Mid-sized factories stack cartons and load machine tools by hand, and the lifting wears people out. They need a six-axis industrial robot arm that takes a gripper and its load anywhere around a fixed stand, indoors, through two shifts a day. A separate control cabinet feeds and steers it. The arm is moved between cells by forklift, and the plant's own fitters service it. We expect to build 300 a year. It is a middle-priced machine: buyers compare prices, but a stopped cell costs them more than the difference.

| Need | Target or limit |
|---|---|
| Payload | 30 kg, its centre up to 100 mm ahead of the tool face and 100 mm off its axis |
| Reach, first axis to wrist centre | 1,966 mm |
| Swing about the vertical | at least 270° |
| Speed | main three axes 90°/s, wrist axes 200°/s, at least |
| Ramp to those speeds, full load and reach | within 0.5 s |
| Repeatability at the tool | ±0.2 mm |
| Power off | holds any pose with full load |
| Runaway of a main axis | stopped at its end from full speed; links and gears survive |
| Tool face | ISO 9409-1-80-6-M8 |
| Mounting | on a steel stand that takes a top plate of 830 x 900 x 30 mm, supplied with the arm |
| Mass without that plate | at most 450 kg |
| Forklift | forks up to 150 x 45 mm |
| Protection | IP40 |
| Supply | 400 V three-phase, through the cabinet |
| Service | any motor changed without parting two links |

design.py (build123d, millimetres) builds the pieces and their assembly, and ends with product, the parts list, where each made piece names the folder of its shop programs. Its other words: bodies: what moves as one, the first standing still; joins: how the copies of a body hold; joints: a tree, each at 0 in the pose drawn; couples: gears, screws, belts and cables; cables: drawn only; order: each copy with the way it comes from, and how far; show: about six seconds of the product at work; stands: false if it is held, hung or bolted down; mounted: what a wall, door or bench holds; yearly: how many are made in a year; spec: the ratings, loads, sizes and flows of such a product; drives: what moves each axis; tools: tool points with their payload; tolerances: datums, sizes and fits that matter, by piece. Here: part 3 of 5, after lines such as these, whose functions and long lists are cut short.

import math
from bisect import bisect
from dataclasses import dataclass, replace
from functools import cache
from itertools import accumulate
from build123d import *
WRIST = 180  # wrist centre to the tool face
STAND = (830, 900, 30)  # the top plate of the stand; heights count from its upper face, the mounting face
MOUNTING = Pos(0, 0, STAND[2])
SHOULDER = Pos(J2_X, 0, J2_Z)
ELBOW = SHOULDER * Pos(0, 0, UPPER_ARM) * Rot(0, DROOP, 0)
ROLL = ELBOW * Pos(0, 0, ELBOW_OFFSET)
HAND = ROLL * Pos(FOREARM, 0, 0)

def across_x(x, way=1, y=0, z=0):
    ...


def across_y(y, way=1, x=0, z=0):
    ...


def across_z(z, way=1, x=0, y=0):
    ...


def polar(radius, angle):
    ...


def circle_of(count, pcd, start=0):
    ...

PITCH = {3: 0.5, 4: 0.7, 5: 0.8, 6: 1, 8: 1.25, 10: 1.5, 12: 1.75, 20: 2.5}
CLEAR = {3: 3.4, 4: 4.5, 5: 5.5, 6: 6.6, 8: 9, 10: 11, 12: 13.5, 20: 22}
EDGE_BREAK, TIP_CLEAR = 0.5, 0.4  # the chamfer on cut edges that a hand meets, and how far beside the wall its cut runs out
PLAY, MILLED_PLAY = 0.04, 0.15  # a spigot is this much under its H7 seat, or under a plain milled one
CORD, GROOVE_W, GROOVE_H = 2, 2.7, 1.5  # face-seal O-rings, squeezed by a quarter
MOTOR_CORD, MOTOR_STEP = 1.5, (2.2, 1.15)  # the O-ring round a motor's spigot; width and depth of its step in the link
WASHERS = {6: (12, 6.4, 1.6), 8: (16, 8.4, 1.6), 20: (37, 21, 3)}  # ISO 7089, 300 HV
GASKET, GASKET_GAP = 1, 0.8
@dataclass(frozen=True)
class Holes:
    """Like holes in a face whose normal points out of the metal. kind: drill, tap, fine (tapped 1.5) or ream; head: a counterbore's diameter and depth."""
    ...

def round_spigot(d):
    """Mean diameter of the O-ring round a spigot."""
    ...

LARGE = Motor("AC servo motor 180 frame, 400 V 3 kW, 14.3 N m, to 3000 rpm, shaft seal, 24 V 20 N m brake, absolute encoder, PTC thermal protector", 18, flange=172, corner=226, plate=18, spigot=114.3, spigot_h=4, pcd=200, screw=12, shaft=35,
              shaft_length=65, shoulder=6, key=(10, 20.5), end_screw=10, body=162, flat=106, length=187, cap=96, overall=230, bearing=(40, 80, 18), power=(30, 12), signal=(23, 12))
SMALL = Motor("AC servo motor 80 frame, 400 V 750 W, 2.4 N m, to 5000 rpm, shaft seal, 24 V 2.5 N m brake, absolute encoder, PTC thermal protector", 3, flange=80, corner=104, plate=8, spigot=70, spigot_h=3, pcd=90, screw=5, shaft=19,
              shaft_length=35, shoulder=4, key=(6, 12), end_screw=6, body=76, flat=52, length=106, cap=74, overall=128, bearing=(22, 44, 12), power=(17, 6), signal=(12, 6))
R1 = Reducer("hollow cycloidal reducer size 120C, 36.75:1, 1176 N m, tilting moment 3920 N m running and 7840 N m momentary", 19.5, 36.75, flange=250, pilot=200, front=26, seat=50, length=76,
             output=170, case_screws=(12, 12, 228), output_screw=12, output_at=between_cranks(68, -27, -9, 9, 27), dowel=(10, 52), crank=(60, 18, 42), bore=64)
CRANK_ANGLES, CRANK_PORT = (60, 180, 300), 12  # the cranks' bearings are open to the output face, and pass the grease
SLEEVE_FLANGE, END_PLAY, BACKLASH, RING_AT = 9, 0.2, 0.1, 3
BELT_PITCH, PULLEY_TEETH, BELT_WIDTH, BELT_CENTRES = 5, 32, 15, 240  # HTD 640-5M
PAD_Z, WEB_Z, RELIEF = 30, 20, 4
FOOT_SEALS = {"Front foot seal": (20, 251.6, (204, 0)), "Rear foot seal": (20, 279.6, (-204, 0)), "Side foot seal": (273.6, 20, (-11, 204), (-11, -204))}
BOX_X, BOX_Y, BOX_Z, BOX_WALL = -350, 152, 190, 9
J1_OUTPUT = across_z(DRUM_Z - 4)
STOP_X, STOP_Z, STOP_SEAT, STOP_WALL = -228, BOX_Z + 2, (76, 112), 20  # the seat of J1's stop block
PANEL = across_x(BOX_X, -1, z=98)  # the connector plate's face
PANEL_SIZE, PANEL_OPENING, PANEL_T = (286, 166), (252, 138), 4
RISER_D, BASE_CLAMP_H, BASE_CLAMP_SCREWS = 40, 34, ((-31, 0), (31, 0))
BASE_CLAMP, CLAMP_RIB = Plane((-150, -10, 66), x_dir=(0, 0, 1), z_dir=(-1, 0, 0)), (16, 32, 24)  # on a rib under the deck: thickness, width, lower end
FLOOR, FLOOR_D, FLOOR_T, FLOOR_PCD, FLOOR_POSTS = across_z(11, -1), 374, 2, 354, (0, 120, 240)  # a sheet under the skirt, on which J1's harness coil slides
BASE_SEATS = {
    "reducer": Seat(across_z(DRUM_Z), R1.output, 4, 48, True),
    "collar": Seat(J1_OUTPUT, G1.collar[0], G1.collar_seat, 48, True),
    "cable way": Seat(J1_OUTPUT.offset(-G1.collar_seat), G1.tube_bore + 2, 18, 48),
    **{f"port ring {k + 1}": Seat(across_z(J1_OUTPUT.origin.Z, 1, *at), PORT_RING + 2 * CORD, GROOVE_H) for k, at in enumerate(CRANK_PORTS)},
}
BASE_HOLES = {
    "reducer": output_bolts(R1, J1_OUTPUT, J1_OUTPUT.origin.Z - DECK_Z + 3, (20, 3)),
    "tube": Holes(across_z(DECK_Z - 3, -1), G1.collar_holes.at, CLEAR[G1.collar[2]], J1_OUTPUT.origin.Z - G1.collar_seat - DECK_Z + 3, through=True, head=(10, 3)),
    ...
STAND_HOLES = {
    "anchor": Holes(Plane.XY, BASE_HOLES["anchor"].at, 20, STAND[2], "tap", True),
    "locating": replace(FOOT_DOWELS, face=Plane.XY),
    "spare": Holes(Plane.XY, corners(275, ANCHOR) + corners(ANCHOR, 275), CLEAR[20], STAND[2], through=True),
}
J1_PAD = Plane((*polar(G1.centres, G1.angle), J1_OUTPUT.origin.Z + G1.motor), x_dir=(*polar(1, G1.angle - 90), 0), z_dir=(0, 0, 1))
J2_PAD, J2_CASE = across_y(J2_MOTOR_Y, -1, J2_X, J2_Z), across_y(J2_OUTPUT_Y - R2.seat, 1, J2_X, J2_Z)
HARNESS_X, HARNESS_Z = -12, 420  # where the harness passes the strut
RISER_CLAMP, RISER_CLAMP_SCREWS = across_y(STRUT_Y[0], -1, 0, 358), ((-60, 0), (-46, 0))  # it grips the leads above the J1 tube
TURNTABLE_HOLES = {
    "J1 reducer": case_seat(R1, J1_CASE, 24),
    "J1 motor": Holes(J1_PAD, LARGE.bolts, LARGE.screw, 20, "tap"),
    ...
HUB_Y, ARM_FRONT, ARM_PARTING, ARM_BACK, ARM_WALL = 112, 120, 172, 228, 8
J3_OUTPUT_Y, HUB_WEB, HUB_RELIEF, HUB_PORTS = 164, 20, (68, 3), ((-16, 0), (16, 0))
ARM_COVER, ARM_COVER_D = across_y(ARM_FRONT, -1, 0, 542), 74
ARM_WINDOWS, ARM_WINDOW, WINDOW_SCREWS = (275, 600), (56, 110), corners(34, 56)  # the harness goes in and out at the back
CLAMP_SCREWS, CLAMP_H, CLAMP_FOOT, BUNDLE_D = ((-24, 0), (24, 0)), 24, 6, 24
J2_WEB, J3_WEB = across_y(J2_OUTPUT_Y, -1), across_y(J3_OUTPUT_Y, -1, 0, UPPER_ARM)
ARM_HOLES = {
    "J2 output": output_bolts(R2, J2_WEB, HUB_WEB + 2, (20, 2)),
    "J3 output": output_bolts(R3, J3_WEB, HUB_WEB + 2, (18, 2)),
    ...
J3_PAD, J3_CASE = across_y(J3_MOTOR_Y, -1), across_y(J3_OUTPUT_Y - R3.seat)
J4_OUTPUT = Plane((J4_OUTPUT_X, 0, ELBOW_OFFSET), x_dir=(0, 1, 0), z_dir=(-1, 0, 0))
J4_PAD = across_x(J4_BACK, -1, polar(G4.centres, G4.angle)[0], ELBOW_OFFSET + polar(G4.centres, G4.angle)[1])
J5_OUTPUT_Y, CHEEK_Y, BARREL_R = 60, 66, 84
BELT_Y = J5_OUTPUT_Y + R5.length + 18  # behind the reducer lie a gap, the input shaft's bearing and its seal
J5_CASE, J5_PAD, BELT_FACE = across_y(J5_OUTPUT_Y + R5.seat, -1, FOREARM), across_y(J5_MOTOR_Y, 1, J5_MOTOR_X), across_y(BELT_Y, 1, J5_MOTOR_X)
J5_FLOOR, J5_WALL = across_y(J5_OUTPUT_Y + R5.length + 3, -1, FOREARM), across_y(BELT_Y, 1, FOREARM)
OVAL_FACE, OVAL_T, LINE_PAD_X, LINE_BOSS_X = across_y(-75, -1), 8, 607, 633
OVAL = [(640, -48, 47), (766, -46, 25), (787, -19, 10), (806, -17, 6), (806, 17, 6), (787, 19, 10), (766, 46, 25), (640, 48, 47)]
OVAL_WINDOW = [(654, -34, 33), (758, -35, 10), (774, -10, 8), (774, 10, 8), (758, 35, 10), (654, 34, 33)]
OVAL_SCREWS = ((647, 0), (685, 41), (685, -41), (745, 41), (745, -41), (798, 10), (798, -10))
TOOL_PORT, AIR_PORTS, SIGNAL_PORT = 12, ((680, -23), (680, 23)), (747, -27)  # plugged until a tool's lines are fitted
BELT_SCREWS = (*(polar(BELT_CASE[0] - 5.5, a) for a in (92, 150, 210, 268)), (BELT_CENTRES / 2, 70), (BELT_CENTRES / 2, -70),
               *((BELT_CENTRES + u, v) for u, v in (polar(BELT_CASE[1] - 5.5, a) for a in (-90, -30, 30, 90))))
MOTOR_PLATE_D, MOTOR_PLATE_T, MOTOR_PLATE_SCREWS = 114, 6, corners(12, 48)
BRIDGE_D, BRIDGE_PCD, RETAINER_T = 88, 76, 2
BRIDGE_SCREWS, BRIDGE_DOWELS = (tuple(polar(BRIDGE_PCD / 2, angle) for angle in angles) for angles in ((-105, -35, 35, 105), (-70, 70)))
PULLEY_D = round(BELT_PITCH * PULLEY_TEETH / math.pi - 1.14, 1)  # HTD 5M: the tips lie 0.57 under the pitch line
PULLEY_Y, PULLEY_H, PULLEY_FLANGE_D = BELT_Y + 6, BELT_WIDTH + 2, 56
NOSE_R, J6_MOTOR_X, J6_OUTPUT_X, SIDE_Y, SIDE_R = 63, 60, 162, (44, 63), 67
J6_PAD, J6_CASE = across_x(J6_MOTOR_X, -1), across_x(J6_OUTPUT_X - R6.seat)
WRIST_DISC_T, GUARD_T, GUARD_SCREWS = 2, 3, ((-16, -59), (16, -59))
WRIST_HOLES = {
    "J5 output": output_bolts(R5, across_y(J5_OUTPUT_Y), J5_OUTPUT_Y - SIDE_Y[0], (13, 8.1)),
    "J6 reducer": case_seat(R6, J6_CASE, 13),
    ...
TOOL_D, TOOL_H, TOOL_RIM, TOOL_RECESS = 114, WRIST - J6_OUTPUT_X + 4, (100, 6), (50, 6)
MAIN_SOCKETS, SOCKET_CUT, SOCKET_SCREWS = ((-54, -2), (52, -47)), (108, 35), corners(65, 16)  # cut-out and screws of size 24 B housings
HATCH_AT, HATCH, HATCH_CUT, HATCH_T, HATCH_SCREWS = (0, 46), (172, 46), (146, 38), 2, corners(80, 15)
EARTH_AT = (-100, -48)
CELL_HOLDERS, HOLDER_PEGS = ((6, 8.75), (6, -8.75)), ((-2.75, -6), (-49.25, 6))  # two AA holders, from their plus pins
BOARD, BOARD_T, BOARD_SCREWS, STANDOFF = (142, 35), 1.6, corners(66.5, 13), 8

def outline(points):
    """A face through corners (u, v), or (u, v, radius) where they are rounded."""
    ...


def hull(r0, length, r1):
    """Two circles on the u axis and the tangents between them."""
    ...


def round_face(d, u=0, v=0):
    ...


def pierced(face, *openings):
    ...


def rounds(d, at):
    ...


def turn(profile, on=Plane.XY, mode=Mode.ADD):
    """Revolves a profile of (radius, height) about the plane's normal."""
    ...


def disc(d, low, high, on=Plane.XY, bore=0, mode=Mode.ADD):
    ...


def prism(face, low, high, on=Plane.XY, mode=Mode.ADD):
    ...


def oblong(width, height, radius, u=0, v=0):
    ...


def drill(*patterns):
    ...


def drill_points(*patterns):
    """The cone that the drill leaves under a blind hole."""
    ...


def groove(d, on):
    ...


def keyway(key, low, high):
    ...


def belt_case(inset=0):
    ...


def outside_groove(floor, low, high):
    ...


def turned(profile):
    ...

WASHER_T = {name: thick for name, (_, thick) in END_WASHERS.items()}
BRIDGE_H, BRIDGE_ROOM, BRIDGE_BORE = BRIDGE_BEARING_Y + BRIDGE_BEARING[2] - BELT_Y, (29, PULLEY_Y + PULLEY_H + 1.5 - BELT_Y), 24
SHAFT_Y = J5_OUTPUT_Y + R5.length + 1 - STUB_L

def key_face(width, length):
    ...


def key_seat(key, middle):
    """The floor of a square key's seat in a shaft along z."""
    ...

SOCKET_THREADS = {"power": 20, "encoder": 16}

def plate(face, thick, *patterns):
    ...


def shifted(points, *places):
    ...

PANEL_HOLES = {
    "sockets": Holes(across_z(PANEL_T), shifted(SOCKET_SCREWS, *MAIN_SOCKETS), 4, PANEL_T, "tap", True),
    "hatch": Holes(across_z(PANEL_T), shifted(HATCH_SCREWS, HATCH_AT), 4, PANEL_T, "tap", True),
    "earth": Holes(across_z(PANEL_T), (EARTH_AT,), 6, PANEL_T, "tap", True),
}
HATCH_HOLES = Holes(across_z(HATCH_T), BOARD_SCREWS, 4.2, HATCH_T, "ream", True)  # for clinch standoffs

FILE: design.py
MOTOR_PLATE_HOLES = Holes(across_z(MOTOR_PLATE_T), SMALL.bolts, SMALL.screw, MOTOR_PLATE_T, "tap", True)
ARM_COVER_T, WRIST_DISC_X, WINDOW_COVER = 2, 44, (84, 132, 10)


def stand_plan():
    return oblong(*STAND[:2], 10)


def make_stand_plate():
    with BuildPart() as piece:
        prism(stand_plan(), -STAND[2], 0)
        drill(STAND_HOLES["spare"])
        chamfer(piece.faces().filter_by(Plane.XY).edges(), EDGE_BREAK)
        drill(STAND_HOLES["anchor"], STAND_HOLES["locating"])
        drill_points(STAND_HOLES["locating"])
    return piece.part


def make_base_floor():
    return plate(pierced(round_face(FLOOR_D), *rounds(CLEAR[6], BASE_HOLES["floor"].at)), FLOOR_T)


def make_connector_plate():
    cuts = [*(oblong(*SOCKET_CUT, 3, *at) for at in MAIN_SOCKETS), oblong(*HATCH_CUT, 3, *HATCH_AT), *rounds(CLEAR[6], BASE_HOLES["panel"].at)]
    return plate(pierced(oblong(*PANEL_SIZE, 6), *cuts), PANEL_T, *PANEL_HOLES.values())


def make_plate_gasket():
    return plate(pierced(oblong(*PANEL_SIZE, 6), oblong(*PANEL_OPENING, 12), *rounds(CLEAR[6], BASE_HOLES["panel"].at)), GASKET)


def make_battery_hatch():
    return plate(pierced(oblong(*HATCH, 5), *rounds(CLEAR[4], HATCH_SCREWS)), HATCH_T, HATCH_HOLES)


def make_hatch_gasket():
    return plate(pierced(oblong(*HATCH, 5), oblong(*HATCH_CUT, 3), *rounds(CLEAR[4], HATCH_SCREWS)), GASKET)


def make_battery_board():
    return plate(pierced(oblong(*BOARD, 2), *rounds(3.2, BOARD_SCREWS), *rounds(2.64, shifted(HOLDER_PEGS, *CELL_HOLDERS))), BOARD_T)


def make_arm_cover():
    return plate(pierced(round_face(ARM_COVER_D), *rounds(CLEAR[4], ARM_HOLES["cover"].at)), ARM_COVER_T)


def make_window_cover():  # the harness passes its slot at a slant
    return plate(pierced(oblong(*WINDOW_COVER), oblong(40, 84, 19), *rounds(CLEAR[4], WINDOW_SCREWS)), ARM_COVER_T)


def make_window_gasket():  # its smaller slot is the harness's grommet
    return plate(pierced(oblong(*WINDOW_COVER), oblong(26, 62, 12), *rounds(CLEAR[4], WINDOW_SCREWS)), GASKET)


def make_motor_plate():  # its slots tension the belt
    slots = [Pos(at) * key_face(CLEAR[5], CLEAR[5] + 4) for at in MOTOR_PLATE_SCREWS]
    return plate(pierced(round_face(MOTOR_PLATE_D), round_face(SMALL.spigot + 0.4), *slots), MOTOR_PLATE_T, MOTOR_PLATE_HOLES)


def make_bearing_retainer():
    return plate(pierced(round_face(BRIDGE_D), round_face(BRIDGE_BORE), *rounds(CLEAR[5], BRIDGE_SCREWS)), RETAINER_T)


def make_belt_gasket():
    return plate(pierced(belt_case(), belt_case(11), *rounds(CLEAR[4], BELT_SCREWS)), GASKET)


def make_oval_gasket():
    return plate(pierced(outline(OVAL), outline(OVAL_WINDOW), *rounds(CLEAR[4], OVAL_SCREWS)), GASKET)


def make_wrist_disc():
    return plate(pierced(round_face(2 * SIDE_R + 4), oblong(80, 200, 1, WRIST_DISC_X + 40), *rounds(CLEAR[4], WRIST_HOLES["disc"].at)), WRIST_DISC_T)


# Bent pieces: the corners of one face of the strip, in (y, z), and its extent along x
GUARD_PATH, GUARD_X = ((SIDE_Y[0] - WRIST_DISC_T, -66), (SIDE_Y[0] - WRIST_DISC_T, -46), (-43, -46), (-43, -20)), (-54, 56)
GUARD_POST = [(31, -20), (42, -9), (42, 30), (GUARD_X[1], 30)]  # the lip rises beside the motor's flange; (x, z)
GUARD_CLIPS = Holes(across_y(GUARD_PATH[-1][0] - GUARD_T, -1), ((-48, -29), (49, -17), (49, 23)), 4, GUARD_T, "tap", True)  # their screws take clips for a tool's lines
GUARD_HOLES = Holes(across_y(GUARD_PATH[0][0] - GUARD_T, -1), GUARD_SCREWS, CLEAR[4], GUARD_T, through=True)
BRACKET_T, BRACKET_W, BRACKET_REACH, BRACKET_DROP, BRACKET_CLAMP = 6, 64, 166, 47, 148
BRACKET_SHELF = HARNESS_Z - CLAMP_H - TURNTABLE_HOLES["bracket"].face.origin.Z
BRACKET_HOLES = (Holes(across_y(BRACKET_T), TURNTABLE_HOLES["bracket"].at, CLEAR[6], BRACKET_T, through=True),
                 Holes(across_z(BRACKET_SHELF, 1, 0, BRACKET_CLAMP), CLAMP_SCREWS, 6, BRACKET_T, "tap", True))


def make_motor_guard():
    (far, foot), (_, floor), (near, _), (_, lip) = GUARD_PATH
    t = GUARD_T
    with BuildPart() as guard:
        prism(outline([(far, foot), (far, floor, 2 * t), (near, floor, t), (near, lip), (near - t, lip), (near - t, floor - t, 2 * t), (far - t, floor - t, t), (far - t, foot)]), *GUARD_X, across_x(0))
        prism(outline([*GUARD_POST, (GUARD_X[1], lip)]), -t, 0, GUARD_CLIPS.face)
        drill(GUARD_HOLES, GUARD_CLIPS)
    return guard.part


def make_harness_bracket():
    t, top, foot = BRACKET_T, BRACKET_SHELF, BRACKET_SHELF - BRACKET_DROP
    with BuildPart() as bracket:
        prism(outline([(0, foot), (t, foot), (t, top - t, t), (BRACKET_REACH, top - t), (BRACKET_REACH, top), (0, top, 2 * t)]), -BRACKET_W / 2, BRACKET_W / 2, across_x(0))
        drill(*BRACKET_HOLES)
    return bracket.part


# ---------------------------------------------------------------- bought: servo motors
GAP = 0.05  # running clearance inside bought units


def ring(outside, inside, low, high):
    with BuildPart() as piece:
        disc(outside, low, high, bore=inside)
    return piece.part


def notched(across, flat, radius):
    """A motor's square section, its corners scooped out for the screws."""
    a, b = across / 2, flat / 2
    quarter = [(a, b, radius / 4), (b + 2, b + 2, radius), (b, a, radius / 4)]
    return outline([(u * c - v * s, u * s + v * c, r) for c, s in ((1, 0), (0, 1), (-1, 0), (0, -1)) for u, v, r in quarter])


def shield(m):
    """Depth of the front shield, which holds the front bearing."""
    return m.bearing[2] + 5


def motor_flange(m):
    with BuildPart() as flange:
        prism(oblong(m.flange, m.flange, 2) & round_face(m.corner), -m.plate, 0)
        prism(notched(m.body, m.flat, m.screw), -shield(m), -m.plate)
        turn([(0, 0), ((m.spigot - PLAY) / 2, 0), ((m.spigot - PLAY) / 2, m.spigot_h - 0.3), (m.spigot / 2 - 0.3, m.spigot_h), (0, m.spigot_h)])
        disc(m.bearing[1], -shield(m), -5, mode=Mode.SUBTRACT)
        disc(m.bearing[0] + 8, -5, m.spigot_h, mode=Mode.SUBTRACT)
        drill(Holes(across_z(-m.plate, -1), m.bolts, CLEAR[m.screw], m.plate, through=True))
    return flange.part


def keyed(d):
    """The face of a round connector with thread d."""
    return pierced(round_face(d - 4), oblong(3, 4, 0.5, d / 2 - 2))


def keyed_socket(d, face, high):
    """It stands out of a wall up to its face."""
    on = Plane(face)
    disc(d, -high, 0, on)
    prism(keyed(d), -3, 0, on, Mode.SUBTRACT)


def motor_outlet(m, d, face, high):
    if m.flying:
        turn([(0, -high), (d / 2 + 2, -high), (d / 2 + 2, -9), (d / 2, -9), (d / 2 - 2, 0), (0, 0)], Plane(face))
    else:
        keyed_socket(d, face, high)


def motor_frame(m):
    rear = -m.length + m.bearing[2] + 2
    with BuildPart() as frame:
        prism(notched(m.body, m.flat, m.screw), -m.length, -shield(m))
        # cooling flutes on the black frames, a groove along each edge on the silver one
        flutes = [k * m.flat / 9 for k in range(-3, 4)] if m.body > 100 else [-m.flat / 2 + 4, m.flat / 2 - 4]
        for angle in (90, 180, 270):
            add([Rot(0, 0, angle) * Solid.make_box(3, 2.5, m.length - shield(m) - 12, Plane((m.body / 2 - 1.5, v - 1.25, 6 - m.length))) for v in flutes], mode=Mode.SUBTRACT)
        motor_outlet(m, m.power[0], m.sockets[0], m.power[1] + 1)
        disc(0.85 * m.body, rear, 0, mode=Mode.SUBTRACT)
        disc(m.bearing[1], 2 - m.length, rear, mode=Mode.SUBTRACT)
        disc(m.bearing[0] + 8, -m.length, rear, mode=Mode.SUBTRACT)
    return frame.part


def motor_cap(m):
    """A square cap has the frame's scoops, so that a driver reaches the screws."""
    side = round_face(m.cap) if m.body > 100 else notched(m.cap, m.flat, m.screw)
    with BuildPart() as cap:
        prism(side, -m.overall, -m.length)
        fillet(cap.faces().sort_by(Axis.Z)[0].edges(), 4 if m.body > 100 else 1)
        motor_outlet(m, m.signal[0], m.sockets[1], m.signal[1] + 6)
        disc(m.cap - 8, 3 - m.overall, -m.length, mode=Mode.SUBTRACT)
    return cap.part


def motor_zones(m):
    """Where the windings, the laminations and the brake begin and end."""
    front, rear = -shield(m) - 1, -m.length + m.bearing[2] + 2
    return [front + share * (rear - front) for share in (0, 0.1, 0.62, 0.72, 0.76, 1)]


def motor_stator(m):
    a, b, c, d, *_ = motor_zones(m)
    r, bore_r = 0.425 * m.body, 0.26 * m.body
    return turned([(bore_r + 3, a, 2), (r - 4, a, 2), (r - 4, b), (r, b), (r, c), (r - 4, c), (r - 4, d, 2), (bore_r + 3, d, 2), (bore_r + 3, c), (bore_r, c), (bore_r, b), (bore_r + 3, b)])


def motor_rotor(m):
    _, b, c, _, brake, rear = motor_zones(m)
    r, seat, drum, friction = m.shaft / 2, m.bearing[0] / 2 - GAP, 0.26 * m.body - 0.7, (brake + rear) / 2
    with BuildPart() as rotor:
        turn([(0, m.shaft_length), (r - 0.6, m.shaft_length), (r, m.shaft_length - 0.6), (r, m.shoulder), (seat, m.shoulder), (seat, -shield(m) - GAP), (seat + 3, -shield(m) - GAP), (seat + 3, b),
              (drum, b), (drum, c), (seat + 3, c), (seat + 3, friction + 1.5), (0.33 * m.body, friction + 1.5), (0.33 * m.body, friction - 1.5), (seat + 3, friction - 1.5),
              (seat + 3, rear + GAP), (seat, rear + GAP), (seat, -m.length), (4.5, -m.length), (4.5, -m.length - 12), (0, -m.length - 12)])
        length = m.shaft_length - 19
        prism(key_face(m.key[0] - 0.02, length), 0, m.key[0], key_seat(m.key, m.shaft_length - 3 - length / 2))
        drill(m.end_hole)
    return rotor.part


def motor_brake(m):
    """Coil, armature and back plate, round the rotor's friction disc."""
    *_, front, rear = motor_zones(m)
    inside, outside, slot, friction = m.bearing[0] / 2 + 6, 0.41 * m.body, 0.34 * m.body, (front + rear) / 2
    return turned([(inside, front), (outside, front), (outside, rear), (inside, rear), (inside, friction - 1.7), (slot, friction - 1.7), (slot, friction + 1.7), (inside, friction + 1.7)])


def motor_encoder(m):
    with BuildPart() as encoder:
        disc(max(48, m.bearing[0] + 18), -m.length - 14, -m.length, bore=9 + 2 * GAP)
        disc(46, -m.length - 16, -m.length - 14)
    return encoder.part


def ball_bearing(size):
    inside, outside, width = size
    a, b = (2 * inside + outside) / 6 - 1, (inside + 2 * outside) / 6 + 1
    return turned([(inside / 2, 0), (a, 0), (a, 1), (b, 1), (b, 0), (outside / 2, 0), (outside / 2, width), (b, width), (b, width - 1), (a, width - 1), (a, width), (inside / 2, width)])


# By their threads: reach and height at which the cable leaves, and the top of the nut, from the socket's face. Overall, M17 is 55 x 46 and M12 40 x 32.
ANGLED_PLUGS = {30: (40, 52, 14), 23: (40, 52, 14), 17: (45, 32, 14), 12: (33, 20, 8)}


def coupling(socket):
    """Thread, pitch and length of a plug's coupling nut."""
    d, high = socket
    return d, 1.5 if d > 24 else 1, 0.75 * high


def plug_nut(socket, top):
    """A keyed insert in its coupling nut."""
    d, _, length = coupling(socket)
    prism(keyed(d), -3, 0)
    turn([(0, 0), (d / 2, 0), (d / 2, -length), (d / 2 + 2, -length), (d / 2 + 2, top - 1), (d / 2 + 1, top), (0, top)])


def plug_insert(socket):
    with BuildPart() as piece:
        plug_nut(socket, ANGLED_PLUGS[socket[0]][2])
    return piece.part


def plug_shell(socket):
    """It swivels on the insert, to lead the cable off in any direction."""
    (reach, height, _), r = ANGLED_PLUGS[socket[0]], socket[0] / 2
    with BuildPart() as piece:
        turn([(0, 14), (r, 14), (r, 17), (r + 2, 18), (r + 2, 25), (r - 1, 27), (r - 1, height + r - 2, 0.6 * r), (0, height + r - 2)])
        turn([(0, 0), (r - 3.5, 0), (r - 3.5, reach - 18), (r - 1, reach - 18), (r - 1, reach - 5), (r - 5, reach), (0, reach)], across_x(0, z=height))
    return piece.part


def small_plug_shell(socket):
    (reach, height, nut_top), r = ANGLED_PLUGS[socket[0]], socket[0] / 2 + 1.5
    with BuildPart() as piece:
        turn([(0, nut_top), (r, nut_top), (r, height + r, 0.4 * r), (0, height + r)])
        turn([(0, 0), (r - 1, 0), (r - 1, reach - 8), (r - 4, reach), (0, reach)], across_x(0, z=height))
    return piece.part


COVER_SOCKET_FACE, COVER_SOCKET_TAIL = across_z(11).location, across_z(-OVAL_T - 16, -1).location


def port_plug(hexagon_head):
    with BuildPart() as plug:
        turn([(0, -OVAL_T), (TOOL_PORT / 2, -OVAL_T), (TOOL_PORT / 2, 0), (8.5, 0), (8.5, 3, 1), (0, 3)])
        if hexagon_head:
            prism(hexagon(13), 3, 9)
        else:
            prism(hexagon(6), -2, 3, mode=Mode.SUBTRACT)
    return plug.part


def cover_socket(lead, socket):
    """It screws into the oval cover, and the crimped contacts of its lead snap into its tail."""
    with BuildPart() as piece:
        disc(SOCKET_THREADS[lead], -OVAL_T, 0)
        disc(SOCKET_THREADS[lead] - 3, COVER_SOCKET_TAIL.position.Z, -OVAL_T)
        prism(hexagon(SOCKET_THREADS[lead] + 3), 0, 4)
        keyed_socket(socket[0], COVER_SOCKET_FACE, socket[1] + 1)
    return piece.part


ECCENTRIC, WAVE_HUB = 1.2, 18


def stations(r):
    """Along a cycloidal unit: the seal, the two main bearings, and the two discs between them."""
    return [round(share * r.length) for share in (0.12, 0.25, 0.4, 0.57, 0.74, 0.88)]


def cycloid_case(r):
    front, _, b, _, c, _ = stations(r)
    race, pins, pilot = r.pilot / 2 - 6, r.output / 2 + 1, (r.pilot - PLAY) / 2
    with BuildPart() as case:
        turn([(race, front), (pilot - 1, front), (pilot, front + 1), (pilot, r.front), (r.flange / 2, r.front), (r.flange / 2, r.seat), (pilot, r.seat), (pilot, r.length - 4), (pilot - 1, r.length - 3),
              (race, r.length - 3), (race, c), (pins, c), (pins, b), (race, b)])
        groove(round_spigot(r.pilot), across_z(r.seat))
        drill(Holes(across_z(r.front, -1), r.case_at, CLEAR[r.case_screws[0]], r.seat - r.front, through=True))
    return case.part


def posts(r, play=0):
    """The carrier's three posts, which pass through windows of the discs."""
    inner, outer = max(r.bore / 2, r.crank[0] - r.crank[1]) + 10 - play, r.output / 2 - 10 + play
    half = 0.28 * inner + play
    return [Rot(0, 0, a) * outline([(inner, -half, 3), (outer - 3, -half - 8, 3), (outer, 0), (outer - 3, half + 8, 3), (inner, half, 3)]) for a in (0, 120, 240)]


def centre_hole(r):
    return r.bore or 2 * (r.crank[0] - r.crank[1]) + 4


def planet_zone(r):
    """The planet gears lie on the input side of a hollow unit, and in the output flange of a solid one."""
    return (r.length + 1, r.length + 11) if r.bore else (12, stations(r)[1] - 1)


def cycloid_carrier(r, g=None):
    """g: the spur stage of a hollow unit, whose sleeve has a bearing in the carrier."""
    _, a, b, _, c, d = stations(r)
    radius, journal, planet = r.crank
    out, race, hole = (r.output - PLAY) / 2, r.output / 2 - 6 - GAP, centre_hole(r) / 2
    with BuildPart() as carrier:
        turn([(hole + 1, 0), (out - 0.8, 0), (out, 0.8), (out, a - GAP), (race, a - GAP), (race, b), (hole, b), (hole, RING_AT - 0.5)])
        for post in posts(r):
            prism(post, b, c)
        turn([(hole, c), (race, c), (race, d + GAP), (out, d + GAP), (out, r.length), (hole, r.length)])
        for angle in CRANK_ANGLES:
            at = across_z(0, 1, *polar(radius, angle))
            disc(journal, 0.15 * r.length, r.length, at, mode=Mode.SUBTRACT)
            if not r.bore:
                disc(planet + 2, 0, a, at, mode=Mode.SUBTRACT)
            elif r is R1:
                disc(CRANK_PORT, 0, a, at, mode=Mode.SUBTRACT)
        if g:
            disc(g.bearing[1], r.length - g.bearing[2], r.length, mode=Mode.SUBTRACT)
        groove(r.output_ring, across_z(0, -1))
        drill(r.output_holes, Holes(across_z(0, -1), r.dowel_at, r.dowel[0], 2 * r.dowel[0]))
    return carrier.part


def cycloid_disc(r):
    """Drawn with the middle between the two discs at z = 0; the second is the first turned over."""
    _, _, b, middle, _, _ = stations(r)
    cams = [round_face(r.crank[1] + 5, *polar(r.crank[0], a)) for a in CRANK_ANGLES]
    face = pierced(round_face(r.output - 2 * ECCENTRIC + 1, 0, ECCENTRIC), round_face(centre_hole(r) - 2 * (not r.bore)), *cams, *posts(r, 2 * ECCENTRIC))
    with BuildPart() as piece:
        prism(face, 0.5, middle - b - 1.5)
    return piece.part


def cycloid_crank(r):
    _, _, b, _, c, _ = stations(r)
    _, journal, planet = r.crank
    low, high = planet_zone(r)
    with BuildPart() as crank:
        disc(journal, min(low, 0.15 * r.length + 0.1) if r.bore else low, max(high, r.length))
        disc(journal + 5, b, c)
        disc(planet, low, high)
    return crank.part


def main_bearing(r):
    _, a, b, *_ = stations(r)
    inside, outside, width = r.output / 2 - 6, r.pilot / 2 - 6, b - a
    third = (outside - inside) / 3
    return turned([(inside, 0), (inside + third, 0), (inside + third, 1), (outside - third, 1), (outside - third, 0), (outside, 0), (outside, width), (outside - third, width),
                   (outside - third, width - 1), (inside + third, width - 1), (inside + third, width), (inside, width)])


def lip_seal(inside, outside, width):
    r, big, wall = inside / 2, outside / 2, (outside - inside) / 7
    return turned([(r + 0.4, 0), (big, 0), (big, width), (big - wall, width), (big - wall, wall), (r + wall, wall), (r + wall, width - 1), (r + 0.8, width - 1), (r - 0.105 * (big - r), width - 2)])


def reducer_seal(r):
    front, a, *_ = stations(r)
    return lip_seal(r.output, r.pilot - 12, a - front - 1)


def input_sleeve(r, g):
    """The centre gear that comes loose with a hollow unit; the wheel bolts to its flange. It runs between two ball bearings, one in the carrier and one in the link, and a shoulder faces each."""
    low, high = planet_zone(r)
    sun, inside, seat, flange = r.crank[0] - r.crank[2] / 2 - 0.2, g.seal[0] / 2 + 1.5, g.bearing[0] / 2, g.pcd / 2 + g.screw + 1
    hub, shoulder, start, upper, end = (g.hub - PLAY) / 2, seat + 1.8, r.length - g.bearing[2], g.bearing_at, g.bearing_at + g.bearing[2]
    with BuildPart() as sleeve:
        turn([(inside, start), (seat - GAP, start), (seat - GAP, r.length), (shoulder, r.length), (shoulder, low), (sun, low), (sun, high), (seat, high), (seat, g.wheel_at - SLEEVE_FLANGE),
              (flange, g.wheel_at - SLEEVE_FLANGE), (flange, g.wheel_at), (hub, g.wheel_at), (hub, upper - 1), (shoulder, upper), (seat, upper), (seat, end - 0.5), (seat - 0.5, end), (inside, end)])
        drill(g.sleeve_holes)
    return sleeve.part


def input_gear(r, m, motor):
    """Sun gear of a solid unit, keyed on the motor's shaft and drawn home by a long screw; for a change the motor comes out with the gear on it. motor: the height of the motor's flange."""
    low = planet_zone(r)[0]
    sun, hub, top, end = r.crank[0] - r.crank[2] / 2 - 0.2, centre_hole(r) / 2 - 2, motor - m.shoulder, motor - m.shaft_length - 1
    with BuildPart() as gear:
        turn([(CLEAR[m.end_screw] / 2, low), (sun, low), (sun, end - 12), (hub, end - 5), (hub, top), (m.shaft / 2 + 0.5, top), (m.shaft / 2 + 0.005, top - 0.5), (m.shaft / 2 + 0.005, end),
              (CLEAR[m.end_screw] / 2, end)])
        keyway(m.key, end, top)
    return gear.part


def wave_sizes(r):
    """Radius of the flexspline's cup, and where its teeth begin."""
    return 0.36 * r.pilot, r.length - 13


def wave_case(r):
    cup, spline = wave_sizes(r)
    race, body, pilot = r.output / 2 + 3, r.output / 2 + 7, (r.pilot - PLAY) / 2
    with BuildPart() as case:
        turn([(r.output / 2 + GAP, 6), (body, 6), (body, r.front), (r.flange / 2, r.front), (r.flange / 2, r.seat), (pilot, r.seat), (pilot, r.length - 0.8), (pilot - 0.8, r.length),
              (cup + GAP, r.length), (cup + GAP, spline), (cup + 2, spline), (cup + 2, r.front), (r.output / 2 + GAP, r.front), (r.output / 2 + GAP, 14), (race, 14), (race, 8), (r.output / 2 + GAP, 8)])
        groove(round_spigot(r.pilot), across_z(r.seat))
        drill(Holes(across_z(r.front, -1), r.case_at, CLEAR[r.case_screws[0]], r.seat - r.front, through=True))
    return case.part


def wave_output(r):
    """The crossed-roller bearing's inner ring with the flexspline."""
    cup, _ = wave_sizes(r)
    out = (r.output - PLAY) / 2
    with BuildPart() as output:
        turn([(7, 0), (out - 0.6, 0), (out, 0.6), (out, 8 - GAP), (out - 3.1, 8 - GAP), (out - 3.1, 14 + GAP), (out, 14 + GAP), (out, 16), (cup, 16), (cup, r.length - 1), (cup - 1, r.length - 1),
              (cup - 1, 17), (7, 17)])
        groove(r.output_ring, across_z(0, -1))
        drill(r.output_holes, Holes(across_z(0, -1), r.dowel_at, r.dowel[0], 2 * r.dowel[0]))
    return output.part


def wave_rollers(r):
    return ring(r.output + 6, r.output - 6, 8, 14)


def wave_generator(r, shaft, key, high, floor, screw):
    """Its keyed bore ends at a floor, on which the shaft's end screw draws it up to the shaft's shoulder."""
    low = r.length - WAVE_HUB
    cup, spline = wave_sizes(r)
    cam, hub = cup - 1 - GAP, shaft / 2 + 6
    with BuildPart() as generator:
        turn([(CLEAR[screw] / 2, low), (hub, low), (hub, spline + 3), (cam - 7, spline + 3), (cam - 7, spline), (cam, spline), (cam, r.length - 2), (cam - 7, r.length - 2), (cam - 7, r.length - 5),
              (hub, r.length - 5), (hub, high), (CLEAR[screw] / 2, high)])
        disc(shaft + 0.01, floor, high, mode=Mode.SUBTRACT)
        keyway(key, floor, high)
    return generator.part


# ---------------------------------------------------------------- bought: standard parts and fittings
HEADS = {"ISO4762": {3: (5.5, 3, 2.5), 4: (7, 4, 3), 5: (8.5, 5, 4), 6: (10, 6, 5), 8: (13, 8, 6), 10: (16, 10, 8), 12: (18, 12, 10)},
         "ISO7380": {3: (5.7, 1.65, 2), 4: (7.6, 2.2, 2.5), 5: (9.5, 2.75, 3), 6: (10.5, 3.3, 4)}}


def hexagon(across):
    return outline(circle_of(6, across / math.cos(math.radians(30))))


@cache
def screw(standard, d, length):
    tip = min(0.6, 0.12 * d)
    shank = [(0, -length), (d / 2 - tip, -length), (d / 2, tip - length), (d / 2, 0)]
    with BuildPart() as piece:
        if standard == "ISO4026":
            turn([*shank, (0, 0)])
            prism(hexagon(d / 2), -0.39 * d, 0, mode=Mode.SUBTRACT)
        elif standard == "ISO4017":
            turn([*shank, (0, 0)])
            prism(hexagon(1.5 * d), 0, 0.625 * d)
        else:
            head, high, key = HEADS[standard][d]
            crown = [(head / 2, 0.9 * high), (0.44 * head, high)] if standard == "ISO4762" else [(head / 2, 0.15 * high), (0.42 * head, 0.55 * high), (0.21 * head, high)]
            turn([*shank, (head / 2, 0), *crown, (0, high)])
            prism(hexagon(key), 0.45 * high, high, mode=Mode.SUBTRACT)
    return piece.part


def dowel(d, length):
    return turned([(0, 0), (0.4 * d, 0), (d / 2, 0.1 * d), (d / 2, length - 0.1 * d), (0.4 * d, length), (0, length)])


def diamond_pin(d, length, fit=0.02):
    """Its shank is a press fit; its head slides, and is relieved to two lands, which bear along u only"""
    with BuildPart() as pin:
        add(dowel(d + fit, length))
        outside_groove(d - fit, length / 2, length)
        prism(pierced(round_face(2 * d), outline([(0.7 * d, 0), (0, 0.4 * d), (-0.7 * d, 0), (0, -0.4 * d)])), length / 2, length, mode=Mode.SUBTRACT)
    return pin.part


def o_ring(inside, cord):
    return Solid.make_torus((inside + cord) / 2, cord / 2)


NUT_H, LUG_T, LUG_END = 5.2, 1, (18, 0, 2)


def nut():
    return plate(pierced(hexagon(10), round_face(6)), NUT_H)


def ring_terminal():
    with BuildPart() as lug:
        prism(pierced(hull(6, 9, 2.5), round_face(6.4)), 0, LUG_T)
        prism(oblong(5.4, 4, 1.5, 0, LUG_END[2]), 9, LUG_END[0], across_x(0))
    return lug.part


def square_key(key, length):
    return plate(key_face(key[0], length), key[0])


def between_rings(size):
    return size[0] + 0.32 * (size[1] - size[0])


def bearing_ring(size, outer):
    (inside, outside, width), between = size, between_rings(size)
    return ring(outside, between + 2 * GAP, 0, width) if outer else ring(between, inside, 0, width)


def deep_groove_ring(size, outer):
    width = size[2]
    with BuildPart() as race:
        add(bearing_ring(size, outer))
        with Locations((0, 0, width / 2)):
            Torus(between_rings(size) / 2, width / 4 + GAP * outer, mode=Mode.SUBTRACT if outer else Mode.ADD)
    return race.part


def belt():
    return plate(pierced(hull(PULLEY_D / 2 + 1.6, BELT_CENTRES, PULLEY_D / 2 + 1.6), hull(PULLEY_D / 2, BELT_CENTRES, PULLEY_D / 2)), BELT_WIDTH)


def harness_clamp(bore, height, screws):
    half = bore / 2 + 5.5
    low, high = min(screws)[0] - 6, max(max(screws)[0] + 6, half)
    with BuildPart() as clamp:
        prism(oblong(high - low, 24, 2, (low + high) / 2), 0, CLAMP_FOOT)
        prism(outline([(-half, 1), (half, 1), (half, height + half, half - 1), (-half, height + half, half - 1)]), -10, 10, across_y(0, -1))
        disc(bore, -13, 13, across_y(0, z=height), mode=Mode.SUBTRACT)
        drill(Holes(across_z(CLAMP_FOOT), screws, CLEAR[6], CLAMP_FOOT, through=True))
    return clamp.part


# Each lead's diameter and its place in the bundle (radius, angle). Those of J3 to J6 and the earth form the trunk, which lies off the middle of the riser.
RISER_LEADS = {("J1", "power"): (11, 11.8, 148), ("J1", "encoder"): (5, 14, 102), ("J2", "power"): (11, 11.8, 212), ("J2", "encoder"): (5, 14, 258)}
TRUNK_LEADS = {("J3", "power"): (9, 0, 0), ("J3", "encoder"): (5, 7.8, 45), ("J4", "power"): (6, 7.8, 90), ("J4", "encoder"): (5, 7.8, 135), ("J5", "power"): (6, 7.8, 180), ("J5", "encoder"): (5, 7.8, 225),
               ("J6", "power"): (6, 7.8, 270), ("J6", "encoder"): (5, 7.8, 315), ("earth", "upper arm"): (3.5, 7.8, 0)}
TRUNK_AT = (6, 0)


def clamp_insert():  # slit rubber with a hole for each lead, which the clamp's cap squeezes
    holes = [round_face(d, *polar(*place)) for d, *place in RISER_LEADS.values()] + [Pos(polar(*TRUNK_AT)) * round_face(d, *polar(*place)) for d, *place in TRUNK_LEADS.values()]
    with BuildPart() as insert:
        prism(pierced(round_face(RISER_D), *holes), -10, 10)
    return insert.part


SOCKET_FLANGE, SOCKET_H, SOCKET_INSERT, HOOD_H, HOOD_EAR = 5, 28, 22, 62, 8
SOCKET_LENGTH, SOCKET_BODY, SOCKET_FRAME = 140, (120, 43), (105, 32)
LOCK_HOLES = Holes(across_z(SOCKET_H), ((-65, 0), (65, 0)), 5, 12, "tap")
MODULE, MODULE_PITCH = (14.2, 28), 14.7
MODULES = tuple(MODULE_PITCH * (k - 2.5) for k in range(6))  # one for each axis
FRAME_END = 48  # the frame's earth terminals and its coding pin, which keeps each hood from the other's socket
CODES = {"power": (FRAME_END, 10), "encoder": (FRAME_END, -10)}


def main_socket(lead):
    with BuildPart() as socket:
        prism(oblong(SOCKET_LENGTH, SOCKET_BODY[1], 4), 0, SOCKET_FLANGE)
        prism(oblong(*SOCKET_BODY, 6) + oblong(SOCKET_LENGTH, 14, 4), SOCKET_FLANGE, SOCKET_H)
        prism(oblong(*SOCKET_FRAME, 3), -SOCKET_INSERT, 0)
        prism(pierced(oblong(*SOCKET_FRAME, 3), round_face(5, *CODES[lead])), SOCKET_H - 14, SOCKET_H, mode=Mode.SUBTRACT)
        for u in MODULES:
            prism(oblong(*MODULE, 1, u), -SOCKET_INSERT, SOCKET_H - 14, mode=Mode.SUBTRACT)
        drill(Holes(across_z(SOCKET_FLANGE), SOCKET_SCREWS, CLEAR[4], SOCKET_FLANGE, through=True), LOCK_HOLES)
    return socket.part


def lead_module():  # it holds the crimped contacts of one lead, and clips into the socket's frame
    return plate(oblong(*MODULE, 1), SOCKET_INSERT + SOCKET_H - 14)


def main_plug(lead):
    length, width = SOCKET_BODY
    with BuildPart() as hood:
        prism(pierced(oblong(*SOCKET_FRAME, 3), round_face(5.4, *CODES[lead])), -14, 0)
        loft([oblong(length, width, 6), Pos(0, 0, HOOD_H - 22) * oblong(length - 3, width - 2, 6), Pos(0, 0, HOOD_H - 14) * oblong(length - 27, width - 5, 6)], ruled=True)
        prism(oblong(SOCKET_LENGTH, 14, 4), 0, HOOD_EAR)
        prism(hexagon(32), HOOD_H - 14, HOOD_H - 8)
        turn([(0, HOOD_H - 8), (14, HOOD_H - 8), (14, HOOD_H + 8, 4), (0, HOOD_H + 8)])
        drill(Holes(across_z(HOOD_EAR), LOCK_HOLES.at, CLEAR[5], HOOD_EAR, through=True))
    return hood.part


def washer(d):
    return ring(*WASHERS[d][:2], 0, WASHERS[d][2])


def grommet():
    r = BASE_SEATS["cable way"].d / 2
    return turned([(r - 3, -4, 1.5), (r + 3, -4, 1.5), (r + 3, 0), (r + 0.4, 0), (r + 0.4, 11), (r - 0.6, 12), (r - 3, 12, 1.5)])


def foot_seal(name):  # drawn as squeezed under the foot
    along_x, along_y, *_ = FOOT_SEALS[name]
    return plate(oblong(along_x, along_y, 1), RELIEF)


def drain_valve():
    with BuildPart() as valve:
        turn([(1.5, -10), (5, -10), (5, 8), (7, 8), (7, 18), (4, 20), (5, 26, 1), (1.5, 26)])
        prism(pierced(hexagon(19), round_face(3)), 0, 8)
    return valve.part


# ---------------------------------------------------------------- where each copy stands
PLACES, BODIES, PIECES, FASTENERS, JOINS = {}, {}, {}, {}, []
FLIP = Rot(180, 0, 0)


def put(name, body, *places):
    """Adds copies of a piece to a body, and gives their names."""
    before = len(PLACES.setdefault(name, []))
    PLACES[name] += [MOUNTING * at for at in places]
    names = [f"{name}-{before + k + 1}" for k in range(len(places))]
    BODIES.setdefault(body, []).extend(names)
    return names


def made(name, material, finish, body, *places):
    PIECES[name] = {"folder": name.lower().replace(" ", "_"), "material": material, "finish": finish}
    return put(name, body, *places)


def bought(name, unit, body, *places, **facts):
    PIECES[name] = {"bought": unit, **facts}
    return put(name, body, *places)


def threads(*patterns):
    return [{"male": False, "d": h.d, "pitch": PITCH[h.d], "from": list(a.position), "to": list(b.position)} for h in patterns for a, b in zip(h.places(), h.places(-h.depth))]


def step(names, frame, travel, way=1):
    """These copies come in along the frame's z axis."""
    return {"put": names, "from": [round(way * v, 6) for v in frame.z_axis.direction], "travel": travel}


def screws(name, body, frame, holes, length, lift=0, standard="ISO4762", finish="blackened steel"):
    """Screws for a pattern of holes, their heads lift above its face; gives the step that drives them."""
    d = holes.d if holes.kind == "tap" else next(size for size, hole in CLEAR.items() if hole == holes.d)
    places = [frame * at for at in holes.places(lift - (holes.head[1] if holes.head else 0))]
    FASTENERS[name] = (standard, d, length)
    return step(bought(name, f"{standard} M{d}x{length}", body, *places, finish=finish), places[0], length + 15)


def washered(name, body, frame, holes, length, finish="blackened steel"):
    """Screws that bear on cast aluminium have a hardened washer, which halves the pressure under the head: 210 MPa at full preload."""
    d = next(size for size, hole in CLEAR.items() if hole == holes.d)
    places = [frame * at for at in holes.places(-holes.head[1] if holes.head else 0)]
    return [step(bought(f"Washer {d}", f"ISO7089 M{d}", body, *places, finish="blackened steel"), places[0], 15), screws(name, body, frame, holes, length, WASHERS[d][2], finish=finish)]


def singly(screwing):
    """The same step, one copy at a time."""
    return [screwing | {"put": [name]} for name in screwing["put"]]


def buttons(name, body, frame, holes, length, lift):
    return screws(name, body, frame, holes, length, lift, "ISO7380", "stainless steel")


def plugs(body, frame, holes):
    return screws("Grease plug", body, frame, holes, 10, standard="ISO4026", finish=ORANGE)


def sealed(name, body, frame, d):
    """An O-ring in the face groove of mean diameter d."""
    return o_ringed(name, body, frame * Pos(0, 0, CORD / 2 - GROOVE_H), d - CORD, CORD)


def o_ringed(name, body, at, inside, cord):
    O_RINGS[name] = inside, cord
    return bought(name, f"ORING {inside:g}x{cord:g}", body, at)


def motor_ring(size, m, frame, body):
    return step(o_ringed(f"{size} motor O ring", body, frame * Pos(0, 0, MOTOR_STEP[1] / 2), round(m.spigot), MOTOR_CORD), frame, 90)


def cable_tube(joint, g, unit, body):
    """The tube, and the O-ring that the reducer's bore squeezes on it by 0.5."""
    cord, width, _ = g.ring
    return {"group": f"{joint} tube", "steps": [{"put": made(f"{joint} cable tube", SHAFT_STEEL, "blackened steel", body, unit * Pos(0, 0, -g.collar_seat))},
                                                step(o_ringed(f"{joint} tube O ring", body, unit * Pos(0, 0, RING_AT + width / 2), g.seal[0], cord), unit, g.motor + 10)]}


def stop_pin(joint, pin, finish, body, frame, face, hole, length):
    """The set screw's tip stands on the groove's floor."""
    at = frame * face.location
    return [step(made(f"{joint} stop pin", TOUGH_STEEL, finish, body, at), at, pin.deep + 5),
            screws(f"{joint} stop screw", body, frame, hole, length, pin.groove[0] / 2 + length - pin.wall, "ISO4026", ORANGE)]


def buffers(name, body, holder, frame, seats):
    places = [frame * seat.location for seat in seats]
    names = made(name, SOFT_ALLOY, ORANGE, body, *places)
    JOINS.extend([copy, holder, "glue"] for copy in names)
    return [step([copy], at, 14) for copy, at in zip(names, places)]


def lug(lead, body, at):
    """The ring terminal of an earth lead; OUTLETS keeps where the lead leaves."""
    OUTLETS["earth", lead] = (body, at * across_x(LUG_END[0], z=LUG_END[2]).location)
    return bought("Earth lug", "ring terminal M6, 2.5 to 6 mm2", body, at, finish="zinc steel", material="copper", grams=2)

def heading(frame, toward):
    """The angle about a frame's z axis at which another frame stands."""
    p = (frame.inverse() * toward).position
    return math.degrees(math.atan2(p.Y, p.X))


def coupling_thread(socket, face, male):
    d, pitch, length = coupling(socket)
    return [{"male": male, "d": d, "pitch": pitch, "from": list(face.position), "to": list((face * Pos(0, 0, -length)).position)}]


def motor(size, m, frame, body, rotor_body, spin=0):
    """The parts of a servo motor, which come as one unit."""
    black, (power, encoder) = "black paint", ([] if m.flying else coupling_thread(socket, face, True) for socket, face in zip((m.power, m.signal), m.sockets))
    part = lambda name, share, finish, material, *at, on=body, **facts: bought(f"{size} motor {name}", m.name, on, *at, finish=finish, material=material, grams=round(1000 * m.kg * share), **facts)
    return [*part("flange", 0.09, black, "aluminium", frame), *part("frame", 0.2, black if m.body > 100 else "#d8d8d6 paint", "aluminium", frame, threads=power),
            *part("cap", 0.02, black, "aluminium", frame, threads=encoder),
            *part("stator", 0.32, "copper", "steel", frame), *part("brake", 0.1, "zinc steel", "steel", frame), *part("encoder", 0.01, "green plastic", "PA6", frame),
            *part("bearing", 0.02, "steel", "steel", frame * Pos(0, 0, -shield(m)), frame * Pos(0, 0, 2 - m.length)),
            *part("rotor", 0.22, "steel", "steel", frame * Rot(0, 0, spin), on=rotor_body, threads=threads(m.end_hole))]


def motor_bolts(name, m, frame, body, length):
    return singly(screws(name, body, frame, Holes(across_z(-m.plate, -1), m.bolts, m.screw, 0, "tap"), length))


def reducer_part(joint, r, name, share, body, *places, **facts):
    return bought(f"{joint} reducer {name}", r.name, body, *places, **{"finish": "steel", "material": "steel", "grams": round(1000 * r.kg * share), **facts})


def cycloid(joint, r, case, case_body, carrier, carrier_body):
    front, a, _, middle, c, _ = stations(r)
    discs = carrier * Pos(0, 0, middle)
    return [*reducer_part(joint, r, "case", 0.3, case_body, case), *reducer_part(joint, r, "bearing", 0.03, case_body, case * Pos(0, 0, a), case * Pos(0, 0, c)),
            *reducer_part(joint, r, "seal", 0.002, case_body, case * Pos(0, 0, front), finish="brown rubber", material="rubber FKM"),
            *reducer_part(joint, r, "carrier", 0.414, carrier_body, carrier, threads=threads(r.output_holes)), *reducer_part(joint, r, "disc", 0.07, carrier_body, discs, discs * FLIP),
            *reducer_part(joint, r, "crank", 0.012, carrier_body, *(carrier * Pos(polar(r.crank[0], angle)) for angle in CRANK_ANGLES))]


def strain_wave(joint, r, frame, case_body, output_body, input_body, spin):
    return [*reducer_part(joint, r, "case", 0.56, case_body, frame), *reducer_part(joint, r, "rollers", 0.03, case_body, frame),
            *reducer_part(joint, r, "flexspline", 0.3, output_body, frame, threads=threads(r.output_holes)), *reducer_part(joint, r, "wave generator", 0.11, input_body, frame * Rot(0, 0, spin))]


def case_bolts(joint, r, frame, body, length):
    return screws(f"{joint} case screw", body, frame, Holes(across_z(r.front, -1), r.case_at, r.case_screws[0], 0, "tap"), length)


def clocked(joint, r, frame, body):
    """The dowel that stands out of a reducer's output."""
    d, length = r.dowel[0], DOWELS[r.dowel[0]]
    names = bought(f"Dowel {d}", f"ISO2338 {d}x{length}", body, frame * Pos(*r.dowel_at[0], -d - 1))
    JOINS.append([*names, f"{joint} reducer {'carrier' if r.crank else 'flexspline'}-1", "press"])
    return step(names, frame, length, -1)


def geared_motor(joint, g, size, m, frame, unit, body, screw_length):
    """Motor, pinion, end washer and screw of a hollow joint; a gap of the pinion faces the wheel."""
    spin, rotor = heading(frame, unit) + 180 / g.pinion, f"{joint} rotor"
    end = across_z(m.shaft_length + 1)
    return [{"put": motor(size, m, frame, body, rotor, spin)}, motor_ring(size, m, frame, body),
            step(made(f"{joint} pinion", GEAR_STEEL, "steel", rotor, frame * Rot(0, 0, spin) * Pos(0, 0, m.shoulder)), frame, m.shaft_length),
            step(made(f"{joint} pinion washer", TOUGH_STEEL, "blackened steel", rotor, frame * end.location), frame, 10),
            screws(f"{joint} pinion screw", rotor, frame, replace(m.end_hole, face=end), screw_length, WASHER_T[joint])]


def hollow_reducer(joint, r, g, unit, motor_frame, case_body, carrier_body, screw_length, ring_grams):
    """Reducer, O-rings and centre gear of a hollow joint; a tooth of the wheel faces the pinion. The centre gear stands on the press's anvil to take its bearing, and then slides into the reducer."""
    centre, sleeve = f"{joint} centre", unit * Rot(0, 0, heading(unit, motor_frame))
    wheel_frame = sleeve * Pos(0, 0, g.wheel_at)
    return [{"put": [*cycloid(joint, r, unit, case_body, unit, carrier_body), *reducer_part(joint, r, "centre bearing", 0.006, carrier_body, unit * Pos(0, 0, r.length - g.bearing[2]))]},
            *reducer_rings(joint, r, unit, case_body, carrier_body), clocked(joint, r, unit, carrier_body),
            {"group": f"{joint} centre gear", "steps": [
                {"put": reducer_part(joint, r, "input", 0.05, centre, sleeve, threads=threads(g.sleeve_holes))}, step(made(f"{joint} wheel", TOUGH_STEEL, "steel", centre, wheel_frame), unit, 60),
                screws(f"{joint} wheel screw", centre, wheel_frame, g.wheel_holes, screw_length), centre_bearing(joint, g, unit, case_body, ring_grams)]},
            step([f"@{joint} centre gear"], unit, 30)]


def reducer_rings(joint, r, unit, case_body, carrier_body):  # at J2 and J3, flange sealant also rings each output screw
    return [step(sealed(f"{joint} case O ring", case_body, unit * Pos(0, 0, r.seat), round_spigot(r.pilot)), unit, 160),
            step(sealed(f"{joint} output O ring", carrier_body, unit * FLIP, r.output_ring), unit, 10, -1)]


def centre_bearing(joint, g, unit, body, grams):
    """The ball bearing in the wall behind a centre wheel."""
    name, at = "ball bearing {} x {} x {}".format(*g.bearing), unit * Pos(0, 0, g.bearing_at)
    rings = [*bought(f"{joint} bearing outer ring", name, body, at, finish="steel", material="steel", grams=grams[0]),
             *bought(f"{joint} bearing inner ring", name, f"{joint} centre", at, finish="steel", material="steel", grams=grams[1])]
    return step(rings, unit, 2 * g.bearing[2])


def tube_seal(joint, g, unit, body):
    """The lip seal behind that bearing."""
    at = unit * Pos(0, 0, g.seal_floor) * FLIP
    return step(bought(f"{joint} lip seal", "shaft seal {} x {} x {}".format(*g.seal), body, at, finish="brown rubber", material="rubber FKM", grams=25), unit, g.motor, -1)


def clamp(body, frame, screw=("Clamp screw", 16), name="Harness clamp", bore=BUNDLE_D, at=CLAMP_SCREWS, insert=None, travel=20):
    """It squeezes the bundle's padded sleeve, or a rubber insert that lies at the place given."""
    unit = f"{name.lower()} {bore}, polyamide, hinged cap{' and rubber insert' if insert else ''}"
    names = bought(name, unit, body, frame, finish="black plastic", material="PA6", grams=round(bore * bore / 23))
    names += bought(f"{name} insert", unit, body, insert, finish="black rubber", material="rubber NBR", grams=18) if insert else []
    return [step(names, frame, travel), screws(screw[0], body, frame, Holes(across_z(CLAMP_FOOT), at, 6, 0, "tap"), screw[1])]


LARGE_PLUGS = {"power": ("Plug", "keyed angled motor plug M30, 630 V 30 A, 6 poles", LARGE.power), "encoder": ("Encoder plug", "keyed angled encoder plug M23, 60 V 7 A, 12 poles", LARGE.signal)}
SMALL_PLUGS = {"power": ("Small plug", "keyed angled motor plug M17, 630 V 8 A, 7 poles", SMALL.power), "encoder": ("Small encoder plug", "keyed angled encoder plug M12, 30 V 2 A, 8 poles", SMALL.signal)}


def angled_plug(where, lead, kind, body, at, spin):
    """OUTLETS keeps where its cable leaves."""
    name, unit, socket = kind[lead]
    reach, height, _ = ANGLED_PLUGS[socket[0]]
    OUTLETS[where, lead] = (body, at * Rot(0, 0, spin) * across_x(reach, z=height).location)
    return step([*bought(f"{name} insert", unit, body, at, finish=BLACK, material="aluminium", grams=round(socket[0] ** 2 / 22), threads=coupling_thread(socket, HERE, False)),
                 *bought(f"{name} shell", unit, body, at * Rot(0, 0, spin), finish=BLACK, material="aluminium", grams=round(socket[0] ** 2 / 9))], at, socket[1] + 2)


def plugged(joint, m, frame, body, spins):
    """The power and the encoder plug of a motor; neither fits the other's socket."""
    kind = SMALL_PLUGS if m is SMALL else LARGE_PLUGS
    return [angled_plug(joint, lead, kind, body, frame * face, spin) for lead, face, spin in zip(kind, m.sockets, spins)]


def socket_in_cover(lead, at):
    """The harness's lead for J6 ends in it."""
    socket, mount = SMALL_PLUGS[lead][2], SOCKET_THREADS[lead]
    OUTLETS["cover", lead] = ("forearm", at * COVER_SOCKET_TAIL)
    names = bought(f"{lead.capitalize()} cover socket", f"keyed panel socket M{socket[0]}, mounting thread M{mount} x 1.5", "forearm", at, finish="black plastic", material="PA6", grams=mount - 6,
                   threads=[*coupling_thread(socket, COVER_SOCKET_FACE, True), {"male": True, "d": mount, "pitch": 1.5, "from": [0, 0, 0], "to": [0, 0, -OVAL_T]}])
    return step(names, at, 30)


def port_plugs(name, unit, at, **facts):
    places = [OVAL_FRAME * Pos(*spot, OVAL_T) for spot in at]
    thread = {"male": True, "d": TOOL_PORT, "pitch": 1.5, "from": [0, 0, 0], "to": [0, 0, -OVAL_T]}
    return step(bought(name, f"{unit} M{TOOL_PORT} x 1.5", "forearm", *places, threads=[thread], **facts), OVAL_FRAME, 15)


def main_connector(name, lead, at, rating, modules):
    """The steps for the socket with its modules, and for the hood."""
    unit = f"bulkhead socket 24 B, {rating}, coded for the {lead} hood, screw locking, with six clip-in modules: {modules}"
    socket = [*bought(f"{name} socket", unit, "base", at, finish="grey paint", material="aluminium", grams=160, threads=threads(LOCK_HOLES)),
              *bought(f"{name} module", unit, "base", *(at * Pos(u, 0, -SOCKET_INSERT) for u in MODULES), finish="grey plastic", material="PC V0", grams=15)]
    hood = bought(f"{name} plug", f"hood 24 B with coded {lead} insert and gland, {rating}", "base", at * Pos(0, 0, SOCKET_H), finish="grey paint", material="aluminium", grams=300)
    return step(socket, PLATE, 30), step(hood, PLATE, 20)


# The foundry delivers the A356 solution-treated and aged to T6 (yield 180 MPa), and the iron stress-relieved
# The 42CrMo4 is sold quenched and tempered (yield 750 MPa). The wheels are hobbed last, so that no quench warps them: their flanks see 440 MPa at peak torque and bear 650
TOUGH_STEEL, SOFT_ALLOY = "alloy steel 42CrMo4", "aluminium 1050-H14"
IRON, LIGHT_ALLOY, BAR_ALLOY, GEAR_STEEL, SHAFT_STEEL, SHEET, RUBBER = ("ductile iron", "aluminium A356", "aluminium 6061-T6", "case-hardening steel 16MnCr5", "steel C45", "mild steel S235", "rubber NBR")
ORANGE, BLACK = "#f58c1a paint", "black paint"
DOWELS, O_RINGS, OUTLETS = {4: 10, 5: 14, 6: 18, 8: 24, 10: 30}, {}, {}
HERE = Location()
U1, U2, U3, U3_CASE = J1_OUTPUT.location, SHOULDER * J2_WEB.location, SHOULDER * J3_WEB.location, ELBOW * across_y(J3_OUTPUT_Y, -1).location
U4, U5, U6 = ELBOW * J4_OUTPUT.location, HAND * across_y(J5_OUTPUT_Y).location, HAND * across_x(J6_OUTPUT_X, -1).location
M1, M2, M3 = J1_PAD.location * FLIP, J2_PAD.location * FLIP * Rot(0, 0, 90), ELBOW * J3_PAD.location * FLIP
M4, M5, M6 = ELBOW * J4_PAD.location * FLIP, ROLL * J5_PAD.location, HAND * J6_PAD.location * FLIP * Rot(0, 0, 90)
PLATE = PANEL.offset(GASKET_GAP).location
HATCH_FRAME = PLATE * Pos(*HATCH_AT, PANEL_T + GASKET_GAP)
BOARD_FRAME = HATCH_FRAME * Pos(0, 0, HATCH_T - STANDOFF) * FLIP
SOCKET_FRAMES = [PLATE * Pos(*at, PANEL_T) for at in MAIN_SOCKETS]
STOP_FRAME = Pos(0, 0, STOP_Z)
BRACKET = Pos(TURNTABLE_HOLES["bracket"].face.origin)
BASE_INSERT = Plane(BASE_CLAMP.offset(BASE_CLAMP_H).origin, x_dir=(1, 0, 0), z_dir=(0, -1, 0))
RISER_INSERT = Plane((0, 0, RISER_CLAMP.origin.Z), x_dir=(0, 1, 0), z_dir=(0, 0, 1))
PLATE_EARTH, BASE_EARTH = PLATE * Pos(EARTH_AT) * FLIP, BASE_HOLES["earth"].places(-BOX_WALL)[0] * FLIP * Rot(0, 0, 90)
WINDOWS = [SHOULDER * across_y(ARM_BACK, z=z).location for z in ARM_WINDOWS]
OVAL_FRAME, COVER_FRAME = ROLL * OVAL_FACE.offset(GASKET_GAP).location, ROLL * BELT_FACE.offset(GASKET_GAP).location
SHAFT_FRAME, J5_FACE = HAND * across_y(SHAFT_Y).location, ROLL * J5_WALL.location
PULLEYS = {body: at * Pos(0, 0, PULLEY_Y - BELT_Y) for body, at in (("J5 input", J5_FACE), ("J5 rotor", ROLL * BELT_FACE.location))}
CAP_FRAME, TOOL_FRAME = HAND * J6_CASE.location, HAND * across_x(WRIST - TOOL_H).location
TOOL_POINT = HAND * across_x(WRIST).location
